Our stack-testing teams collect dioxins from flue gas on a bed of resin beads, which the laboratory later extracts with solvent. We need an amber glass sorbent tube with a built-in porous disc to carry the bed and a screw cap at each end, supplied empty.

1. Room for at least 125 ml of resin and wool plug above the disc. The beads are 0.25 to 0.85 mm; none may pass.
2. Capped, it must lie in our transport case slots, 225 mm long and 60 mm wide and deep.
3. No more than 260 g empty, with caps.
4. Both ends must take the same cap and our bored adapters: GL45 thread to DIN 168, 45 x 4 mm. The adapters seal flat on the rim. The caps must also fit our GL45 bottles.
5. It is used upright in padded clamps that take 35 to 45 mm, with jaws 40 mm wide.
6. A pump draws cooled, wet gas down through the bed for up to 7 hours. Tube and disc must stand a pressure difference of 1 bar.
7. With one end held, it must stand a 50 N sideways push at the other rim.
8. The sample must be shielded from ultraviolet and blue light, and touch only surfaces that neither shed nor absorb organic traces.
9. It is washed with water, acetone and toluene, also flushed backwards through the disc. Tube and caps must stand steam at 121 °C and dry air at 180 °C.
10. A cap must come free within three turns, need no more than 2 N·m either way, and stay tight in transport.
11. We need 3,000 a year. The maker is a laboratory glass workshop: glass is worked by hand on lathes, with no moulds for pressing or blowing it.

The designer's answer:

**What the tube has to survive**

Three load cases matter. Suction can put 1 bar across the disc if the bed blocks. A hose can push one rim sideways with 50 N while the other end is held. Someone may also leave the caps tight in the steriliser.

The gas runs downwards, so the disc sits near the lower end, the outlet, and the flow keeps the bed seated on it.

**One bore from rim to rim**

| Choice | Option | At the brief's limits | Result |
|---|---|---|---|
| Tube | 36 x 3 mm | 125 ml needs a 177 mm bed; about 222 mm capped, and about 1.6 times the bed resistance of a 34 mm bore | loses |
| | 40 x 3 mm | 125 ml needs 138 mm | chosen |
| | 44 x 3 mm | wider than the neck thread's root of about 42 mm, so the neck must be drawn down or keep only about 2 mm of wall | loses |
| Wall on a 40 mm tube | 4 mm | adds about 44 g, for about 274 g | too heavy |
| Mouth | 30 mm, as on a bottle | a 33 mm disc cannot pass it | loses |
| | 34 mm, full bore | the disc passes with 0.5 mm a side | chosen |
| Necks | ready-threaded ends fused on | two butt seams to make and inspect | loses |
| | formed from the tube itself | no butt seam | chosen |
| Disc | loose, on a gasket | a possible leak path and a wetted gasket | loses |
| | fused into the wall | no bypass, glass only | chosen |

The glass is 190 mm long. The disc lies 30 to 34 mm from the outlet rim, leaving 156 mm above it: 908 mm² x 156 mm is 142 ml, or about 140 ml after the narrowing beside the disc. The disc starts 15.5 mm behind the end of the thread, so the flame that seals it works clear of the finished neck.

**Carrying the disc by its edge**

The disc is 33 x 4 mm sintered borosilicate with 100 to 160 µm pores, below the smallest bead. The wall closes onto its whole edge.

- Load at 1 bar: 0.1 MPa x 855 mm² = 86 N.
- Shear in the fused edge: 86 N / (π x 33 x 4 mm) = 0.2 MPa.
- Bending, taken as simply supported: 1.2 x 0.1 x (16.5/4)² = 2.0 MPa. A 3 mm disc would see 3.6 MPa.

On the bed side the tube narrows to a waist, 36.5 mm outside and 30.7 mm inside. The fused edge carries the disc's load in both directions. The waist is about 1.1 mm a side narrower than the disc, and would only catch it if the edge gave way during reverse flushing.

The waist is also the weakest section in bending. A 50 N push acts 151 mm away on a section modulus of about 2,390 mm³, giving 3.2 MPa, against 6 to 7 MPa allowed for lasting load on this glass. That leaves a factor of about 1.9 for the waist's curve, which also bends the wall locally; the peak stress is still to be worked out, and the waist made shallower if it is too high. A rounded bead, about 42 mm across, lies between the outlet neck and the disc.

**A seal that the thread does not make**

The thread only pulls the cap down; a soft liner seals on the fire-polished rim. A solid PTFE disc would creep and lose its grip. Bare silicone would absorb organics. So a 3 mm silicone cushion acts as the spring, with 0.25 mm of PTFE on its face.

A ring under the cap's roof, 2 mm wide and 0.5 mm high, presses the liner onto the rim's 2.15 mm flat. With a 4 mm pitch, that 0.5 mm squeeze takes 45 degrees of turn. The threads overlap by 10 mm when closed, so the cap is free after 2.5 turns. The thread's lead angle is 1.7 degrees, well below a friction angle of about 6 degrees, so the cap stays where it is set.

Nothing else may stop the cap first. Its mouth ends about 2 mm short of the glass bead.

The liner is 43 mm across in a 42.2 mm pocket, which grips it by 0.4 mm a side. It is also wider than the 42.3 mm thread crests, so it stays in the cap on opening.

**Materials and making at 3,000 a year**

| Piece | Material | Process | What that asks of the shape |
|---|---|---|---|
| Barrel, 1 | borosilicate glass 3.3, amber stain | worked from 40 x 3 tube on a glass lathe, then annealed | round form, blended steps, rounded rims |
| Frit, 1 | sintered borosilicate | bought | expansion equal to the tube's; passes the mouth |
| Cap, 2 | PBT with 30% glass | injection moulded | 1.5 degree draft, walls of about 2 to 4 mm, a core that unscrews |
| Liner, 2 | silicone | die-cut from cured sheet | flat, even thickness |
| Liner facing, 2 | PTFE film, etched on its back | cut flat from film | plain disc |

The neck needs about 4 mm of wall at the thread root against 3 mm in the tube, so the glass is gathered there before the thread is rolled over a mandrel. The amber stain is fired on during annealing.

The cap must take 180 °C, which is above the melting point of polypropylene. Glass-filled PBT cannot be stretched off a threaded core: the 42.3 mm crests would have to open to 45 mm, a 6% strain. The core therefore unscrews, while twelve notches inside the cap's mouth stop the cap from turning.

**Order of assembly**

1. Form both necks and the bead; wash the tube.
2. Bring the frit in through the outlet on a carbon holder, work the hot wall onto its edge and draw in the waist.
3. Stain and anneal the whole; check strain and flow.
4. Bond each facing to its liner with heat-cured silicone.
5. Press the liners into the caps, PTFE outwards.
6. Screw on both caps and test for leaks.

**Check against the brief**

| Need | Verdict |
|---|---|
| 1. 125 ml; beads held | met: about 140 ml; largest pore 0.16 mm against 0.25 mm |
| 2. 225 x 60 x 60 mm slot | met: 201.5 mm long, 54 mm across |
| 3. 260 g | met: about 230 g, of which glass is 76 cm³ x 2.23 = 170 g |
| 4. GL45, same cap, adapters | met: GL45 thread on both necks and in both caps, which also fits the bottles; adapters must seal on the rim |
| 5. Clamp | met: 40 mm across, about 120 mm straight |
| 6. 1 bar | glass met, at about 0.7 MPa hoop stress; frit and fused edge to be proof-tested; flow resistance to be tested |
| 7. 50 N push | not yet shown: 3.2 MPa against 6 MPa, without the effect of the waist's curve |
| 8. Light; inert contact | contact met: glass and PTFE only; light transmission to be tested |
| 9. Washing and heat | heat met with caps loosened (PBT melts at about 223 °C; silicone and PTFE stand 200 °C), but missed with caps left tight, which needs a pressure relief; solvents met for the tube, but caps may only be rinsed, as toluene swells the liner's bare silicone edge, which needs a PTFE cover unless the laboratory agrees to rinsing; cap life under repeated steam and dry heat to be tested |
| 10. Caps | turns met: 2.5; torque to be tested, estimated at 1.5 N·m closing and 0.8 N·m opening; staying tight under transport vibration to be tested |
| 11. 3,000 a year, no glass moulds | no moulds met: lathe work from stock tube; 3,000 is about 12 each working day, for which the lathe time is to be settled with the workshop |

**Limits and open points**

- Both caps must be loosened half a turn before heating, which opens a 1.5 mm gap at the rim. Left tight and wet at 121 °C, the tube holds about 2.4 bar over, which the glass bears at about 1.5 MPa hoop stress; the hot caps' roof and thread have yet to be calculated. Tight and wet at 180 °C it may burst. It must never be heated with solvent inside. As a forgotten cap is foreseeable, the cap needs a pressure relief, tested hot, that opens well before the glass is at risk. Still to be worked out are the pressure at which it opens, and a way out for the steam that stays tight in transport and shows the sample nothing but PTFE. The model below still has the plain cap, and is not to be released until the relief is in it.
- Adapters with a plug made for a 30 mm bottle mouth will not seal in the 34 mm bore.
- The frit warms more slowly than the wall, so heating must be gradual, at a rate to be found by test before release. A packing rod can crack it, so the instructions must call for a blunt PTFE one.
- Closing has no click or hard stop; the user feels only the rising torque.

design.py (build123d, millimetres) builds the pieces and their assembly, and ends with product, the parts list, where each made piece names the folder of its shop programs. Its other words: bodies: what moves as one, the first standing still; joins: how the copies of a body hold; joints: a tree, each at 0 in the pose drawn; holds_by: the pair that keeps a setting, or hand, or load; flexible: thin and springy; stops: copies that meet at the end of a range; order: each copy with the way it comes from, and how far; show: about six seconds of the product at work; stands: false if it is held, hung or bolted down; comes_out: pulls right out; yearly: how many are made in a year; spec: the ratings, loads, sizes and flows of such a product.

FILE: design.py
"""Amber glass sorbent tube with a fused-in frit and a lined GL45 screw cap at each end."""
from math import radians, tan

from build123d import *


# GL45 thread to DIN 168, on both necks and in both caps; z runs inward from a glass rim
THREAD_D, PITCH = 45, 4  # a round right-hand thread with 0.6 of play, drawn plain at one diameter
THREAD_FROM, THREAD_TO = 3.5, 14.5
TURNS = 2.5  # from sealed to free
RIM_D, RIM_ROUND = 41.5, 0.8
LEAD_IN, RUN_OUT = 1.5, 5  # cones before and behind the thread

# Glass: one length of tube; z runs from the outlet's rim
GLASS = "borosilicate glass 3.3"  # tube and frit must expand alike
AMBER = "#7a2a04 amber glass"  # a stain that is fired on as the glass is annealed, given as a finish
GLASS_LENGTH = 190
TUBE_D, BORE_D = 40, 34  # the bore runs on through both necks, as in GL45 screw-thread tube; they seal on the rim
# Bead, groove, bulb and waist are corners of the section, before they are rounded
BEAD_D, BEAD_AT, BEAD_WIDTH = 43, 26, 6
GROOVE_D, BULB_AT = 38.5, 34
WAIST_D, WAIST_AT, SHOULDER_AT = 36, 38.5, 45
FRIT_D, FRIT_AT = 33, 30  # it passes the outlet's mouth
FRIT_T, SEAT_MARGIN = 4, 0.8  # the seat runs past both faces of the frit

# Cap; z runs from its mouth to its top
CAP_H, TOP_ROUND = 26, 1.2
ROOF, INSIDE_ROUND = 2.5, 0.7
BAND_D, BAND_H, BAND_ROUND, FOOT_ROUND = 54, 5.5, 0.5, 0.3
SKIRT_D, DRAFT = 50.2, 1.5
RIBS, RIB_D, RIB_R, RIB_ROOT = 36, 52, 1.5, 0.8  # RIB_D: over the crests, at the band
RECESS_D = 48
NOTCHES, NOTCH_W, NOTCH_D = 12, 6, 50
NOTCH_DEPTH, ENTRY_D = 3, 46
DIMPLE_R, DIMPLE_DEPTH = 8, 0.3
POCKET_D, POCKET_DEPTH = 42.2, 2.5  # grips the silicone; under the thread's crests of 42.3, so the core unscrews
RING_W, SQUEEZE = 2, 0.5  # ring under the roof that presses the liner onto the rim

# Liner: pressed into its pocket, and wider than the thread's crests, so that the last turn keeps it in the cap
LINER_D, LINER_T, FACING_T = 43, 3, 0.25

CEILING = CAP_H - ROOF
SEAL_AT = CEILING - LINER_T - FACING_T
CAP_THREAD_FROM = SEAL_AT - THREAD_FROM - TURNS * PITCH
CAP_THREAD_TO = SEAL_AT - SQUEEZE
SEAL_R = (RIM_D + BORE_D) / 4
AXIS_Z = BAND_D / 2
SLOPE = tan(radians(DRAFT))
TUBE_WALL = (TUBE_D - BORE_D) / 2

# Sections, as rows of (r, z) or (r, z, corner radius)
FINISH = [  # the same on both necks
    (RIM_D / 2, 0, RIM_ROUND),
    (RIM_D / 2, THREAD_FROM - LEAD_IN, 1),
    (THREAD_D / 2, THREAD_FROM, 1),
    (THREAD_D / 2, THREAD_TO, 1),
    (TUBE_D / 2, THREAD_TO + RUN_OUT, 5),
]
BARREL_OUTSIDE = FINISH + [
    (TUBE_D / 2, BEAD_AT - BEAD_WIDTH / 2, 3),
    (BEAD_D / 2, BEAD_AT, 2.5),
    (GROOVE_D / 2, BEAD_AT + BEAD_WIDTH / 2, 3),
    (TUBE_D / 2, BULB_AT, 6),
    (WAIST_D / 2, WAIST_AT, 4),
    (TUBE_D / 2, SHOULDER_AT, 20),
    *[(r, GLASS_LENGTH - z, radius) for r, z, radius in FINISH[::-1]],
]
BARREL_BORE = [
    (BORE_D / 2, 0, RIM_ROUND),
    (BORE_D / 2, BEAD_AT, 10),
    (FRIT_D / 2, FRIT_AT - SEAT_MARGIN, 10),
    (FRIT_D / 2, FRIT_AT + FRIT_T + SEAT_MARGIN, 3),
    (WAIST_D / 2 - TUBE_WALL, WAIST_AT, 6),
    (BORE_D / 2, SHOULDER_AT, 17),
    (BORE_D / 2, GLASS_LENGTH, RIM_ROUND),
]


def section(rows):
    """A closed half section in the XZ plane, with its corners rounded."""
    with BuildSketch(Plane.XZ) as half:
        Polygon(*[row[:2] for row in rows], align=None)
        for r, z, radius in (row for row in rows if len(row) == 3):
            fillet(half.vertices().sort_by_distance((r, z, 0))[0], radius)
    return half.sketch


def make_barrel():
    """Outlet neck, bead, the seat that is fused onto the frit's whole edge, waist, room for the resin bed, inlet neck."""
    with BuildPart() as barrel:
        revolve(section(BARREL_OUTSIDE + BARREL_BORE[::-1]), Axis.Z)
    return barrel.part


def make_cap():
    grip_h = CAP_H - BAND_H
    with BuildPart() as cap:
        # Skirt and grip ribs, rounded over at the top
        with BuildSketch(Plane.XY.offset(BAND_H)) as grip:
            Circle(SKIRT_D / 2)
            with PolarLocations(RIB_D / 2 - RIB_R, RIBS), Locations(Rot(0, 0, 180)):
                Circle(RIB_R)
            fillet(grip.vertices(), RIB_ROOT)
        extrude(amount=grip_h, taper=DRAFT)
        crown = [(0, 0), (BAND_D / 2, 0), (RIB_D / 2 - grip_h * SLOPE, CAP_H, TOP_ROUND), (0, CAP_H)]
        revolve(section(crown), Axis.Z, mode=Mode.INTERSECT)
        # Smooth band at the mouth
        band = [(0, 0), (BAND_D / 2, 0, BAND_ROUND), (BAND_D / 2 - BAND_H * SLOPE, BAND_H, BAND_ROUND), (0, BAND_H)]
        revolve(section(band), Axis.Z)
        shoulder = cap.faces().filter_by(Plane.XY).sort_by(Axis.Z)[1]
        fillet(shoulder.inner_wires()[0].edges(), FOOT_ROUND)
        # Recess, entry, GL45 thread, liner pocket and pressure ring: each is narrower than the one before
        room = [
            (0, 0),
            (RECESS_D / 2, 0),
            (RECESS_D / 2 - NOTCH_DEPTH * SLOPE, NOTCH_DEPTH, FOOT_ROUND),
            (ENTRY_D / 2, NOTCH_DEPTH),
            (ENTRY_D / 2 - NOTCH_DEPTH * SLOPE, CAP_THREAD_FROM - 1, INSIDE_ROUND),
            (THREAD_D / 2, CAP_THREAD_FROM),
            (THREAD_D / 2, CAP_THREAD_TO, INSIDE_ROUND),
            (POCKET_D / 2, CEILING - POCKET_DEPTH),
            (POCKET_D / 2, CEILING, INSIDE_ROUND),
            (SEAL_R + RING_W / 2 + SQUEEZE / 2, CEILING, FOOT_ROUND),
            (SEAL_R + RING_W / 2, CEILING - SQUEEZE),
            (SEAL_R - RING_W / 2, CEILING - SQUEEZE),
            (SEAL_R - RING_W / 2 - SQUEEZE / 2, CEILING, FOOT_ROUND),
            (0, CEILING),
        ]
        revolve(section(room), Axis.Z, mode=Mode.SUBTRACT)
        # Notches in the band, which hold the cap while the mould's core unscrews
        with BuildSketch():
            with PolarLocations(NOTCH_D / 2, NOTCHES):
                RectangleRounded(NOTCH_W, NOTCH_W, INSIDE_ROUND, align=(Align.MAX, Align.CENTER))
        notches = extrude(amount=NOTCH_DEPTH, taper=DRAFT, mode=Mode.PRIVATE)
        add([notch.fillet(FOOT_ROUND, notch.edges().group_by(Axis.Z)[-1]) for notch in notches.solids()], mode=Mode.SUBTRACT)
        # Dimple that sinks the gate's scar
        with Locations((0, 0, CAP_H + DIMPLE_R - DIMPLE_DEPTH)):
            Sphere(DIMPLE_R, mode=Mode.SUBTRACT)
    return cap.part


def disc(diameter, thickness):
    with BuildPart() as blank:
        with BuildSketch():
            Circle(diameter / 2)
        extrude(amount=thickness)
    return blank.part


def make_liner():
    """Silicone cushion: the spring of the seal."""
    return disc(LINER_D, LINER_T)


def make_facing():
    """PTFE film, bonded to the liner by its etched back: the inert face of the seal."""
    return disc(LINER_D, FACING_T)


def make_frit():
    """Sintered glass disc, open to gas and liquid through its pores."""
    return disc(FRIT_D, FRIT_T)  # its pores of 0.1 to 0.16 are drawn solid


if __name__ == "__main__":
    inlet = Location((GLASS_LENGTH / 2, 0, AXIS_Z), (0, -90, 0))
    outlet = Location((-GLASS_LENGTH / 2, 0, AXIS_Z), (0, 90, 0))
    seals = [rim * Rot(180, 0, 0) for rim in (inlet, outlet)]
    cap, liner, facing = make_cap(), make_liner(), make_facing()
    assembly = Compound(children=[
        outlet * make_barrel(),  # Barrel-1
        outlet * Pos(0, 0, FRIT_AT) * make_frit(),  # Frit-1
        *[seal * Pos(0, 0, -SEAL_AT) * cap for seal in seals],  # Cap
        *[seal * Pos(0, 0, FACING_T) * liner for seal in seals],  # Liner
        *[seal * facing for seal in seals],  # Liner facing
    ])

NECK_THREADS = [
    {"male": True, "d": THREAD_D, "pitch": PITCH, "from": [0, 0, rim + way * THREAD_FROM], "to": [0, 0, rim + way * THREAD_TO]}
    for rim, way in ((0, 1), (GLASS_LENGTH, -1))
]
CAP_THREAD = {"male": False, "d": THREAD_D, "pitch": PITCH, "from": [0, 0, CAP_THREAD_FROM], "to": [0, 0, CAP_THREAD_TO]}

# Each end: its cap's joint, the number of its copies, its way along x
ENDS = [("inlet cap", 1, 1), ("outlet cap", 2, -1)]
SEATED, FREE = 360 * SQUEEZE / PITCH, 360 * TURNS  # degrees from tight: the liner lets go, the thread lets go
VENTED, LIFT = 180, 25  # half a turn opens the seal to the play of the thread; a free cap is lifted straight off
CLOSING, OPENING, RUNNING = 1500, 800, 20  # N mm
UNSCREW = [[0, OPENING], [SEATED, RUNNING], [FREE, RUNNING]]
TIGHTEN = [[FREE, RUNNING], [SEATED, RUNNING], [0, CLOSING]]
LOOSEN = [[0, OPENING], [SEATED, RUNNING], [VENTED, RUNNING]]
GRAMS, NEWTONS, CAP_NEWTONS = 230, 2.3, 0.3
GRIP_X = GLASS_LENGTH / 2 - 5  # within each cap's ribs and each neck


def cap_act(name, end, curve):
    joint, n, way = end
    return {
        "act": name, "joint": joint, "from": curve[0][0], "to": curve[-1][0],
        "grip": f"Cap-{n}", "at": [way * GRIP_X, -RIB_D / 2, AXIS_Z], "hold": "Barrel-1",
        "by": [[f"Liner facing-{n}", "Barrel-1"], [f"Cap-{n}", "Barrel-1"]],
        "curve": curve, "source": "worked",
    }


def free_cap_act(name, start, end):
    return {
        "act": name, "mate": "GL45 cap", "from": start, "to": end, "at": [GRIP_X, -RIB_D / 2, AXIS_Z], "hold": "Barrel-1",
        "by": ["the cap's weight"], "curve": [[start, CAP_NEWTONS], [end, CAP_NEWTONS]], "source": "worked",
    }


def adapter_act(name, curve):
    return {
        "act": name, "mate": "GL45 cap", "from": curve[0][0], "to": curve[-1][0],
        "at": [GRIP_X, -THREAD_D / 2, AXIS_Z], "hold": "Barrel-1",
        "by": ["the adapter's seal", "thread friction"], "curve": curve, "source": "worked",
    }


product = {
    "name": "Amber glass fritted sorbent tube with two GL45 screw caps",
    "yearly": 3000,
    "stands": False,  # used in the hand or upright in a clamp; laid down, it rolls
    "pieces": {
        "Barrel": {"folder": "barrel", "material": GLASS, "finish": AMBER, "threads": NECK_THREADS},
        "Frit": {"bought": f"borosilicate glass frit {FRIT_D} x {FRIT_T}, porous, P160", "material": GLASS, "finish": "#e8dcc8 ceramic", "grams": 5},
        "Cap": {"folder": "cap", "material": "PBT-GF30", "finish": "#e0284f plastic", "threads": [CAP_THREAD]},
        "Liner": {"folder": "liner", "material": "silicone", "finish": "white rubber"},
        "Liner facing": {"folder": "facing", "material": "PTFE", "finish": "white plastic", "flexible": True},
    },
    "bodies": {
        "glass": ["Barrel-1", "Frit-1"],
        **{joint: [f"Cap-{n}", f"Liner-{n}", f"Liner facing-{n}"] for joint, n, _ in ENDS},
    },
    "joins": [
        ["Frit-1", "Barrel-1", "weld"],  # on the glass lathe, before the barrel is annealed
        *[[f"Liner facing-{n}", f"Liner-{n}", "glue"] for n in (1, 2)],
        *[[f"Liner-{n}", f"Cap-{n}", "press"] for n in (1, 2)],
    ],
    "joints": [  # each thread locks itself under its liner's preload
        {"name": joint, "type": "screw", "on": "glass", "moves": joint, "at": [way * GLASS_LENGTH / 2, 0, AXIS_Z],
         "axis": [way, 0, 0], "pitch": PITCH, "range": [0, FREE], "comes_out": True, "holds_by": [f"Cap-{n}", "Barrel-1"]}
        for joint, n, way in ENDS
    ],
    # The stop is soft: the torque rises as the liner is squeezed, and 0 is hand-tight
    "stops": [{"joint": joint, "at": 0, "between": [f"Liner facing-{n}", "Barrel-1"]} for joint, n, _ in ENDS],
    "order": [
        {"put": ["Barrel-1"]},
        {"put": ["Frit-1"], "from": [-1, 0, 0], "travel": 40},  # the seat, open till then, closes on it in the flame
        *[step for joint, n, way in ENDS for step in (
            {"group": f"liner {n}", "steps": [
                {"put": [f"Liner facing-{n}"]},
                {"put": [f"Liner-{n}"], "from": [way, 0, 0], "travel": 10}]},
            {"group": joint, "steps": [
                {"put": [f"Cap-{n}"]},
                {"put": [f"@liner {n}"], "from": [-way, 0, 0], "travel": 30}]},
            {"put": [f"@{joint}"], "from": [way, 0, 0], "travel": 30},  # its last 10 mm are screwed
        )],
    ],
    "show": [
        {"move": {"inlet cap": FREE}, "seconds": 1.8},
        {"move": {"outlet cap": FREE}, "seconds": 1.8},
        {"move": {"outlet cap": 0}, "seconds": 1.5},
        {"move": {"inlet cap": 0}, "seconds": 1.5},
    ],
    "spec": {
        "size": [GLASS_LENGTH + 2 * (CAP_H - SEAL_AT), BAND_D, BAND_D],
        "grams": GRAMS,
        "mates": [["Barrel-1", "GL45 neck"], ["Cap-1", "GL45 cap"]],
        "wetted": ["Barrel-1", "Frit-1", "Liner facing-1", "Liner facing-2"],
        "meets": ["water", "acetone", "toluene", "autoclave"],
        "range_c": [-20, 180],
        "celsius": [-20, 180],
        "heating": "only with both caps loosened half a turn, which vents it: steam at 121 C, dry air to 180 C; never closed or with solvent",
        # In use the pressures are a pump's suction, and the gas is cooled, wet flue gas
        "loads": [{"in": "Barrel-1", "bar": 1}],
        "flows": [{"of": "air", "bar": 0.5, "in": [GRIP_X, 0, AXIS_Z], "out": [-GRIP_X, 0, AXIS_Z],
                   "open": {"inlet cap": FREE, "outlet cap": FREE}}],
        "acts": [
            {"act": "lift", "mate": "bench", "from": 0, "to": 100, "grip": "Barrel-1", "at": [0, -TUBE_D / 2, AXIS_Z],
             "by": ["weight"], "curve": [[0, NEWTONS], [100, NEWTONS]], "source": "worked"},
            *[cap_act("screw cap open", end, UNSCREW) for end in ENDS],
            free_cap_act("take the free cap off", 0, LIFT),
            adapter_act("screw cap close: bored adapter", TIGHTEN),
            adapter_act("screw cap open: bored adapter", UNSCREW),
            free_cap_act("set the cap on its neck", LIFT, 0),
            *[cap_act("screw cap close", end, TIGHTEN) for end in ENDS[::-1]],
            *[cap_act("screw cap open: half a turn, to vent before heating", end, LOOSEN) for end in ENDS],
        ],
    },
}
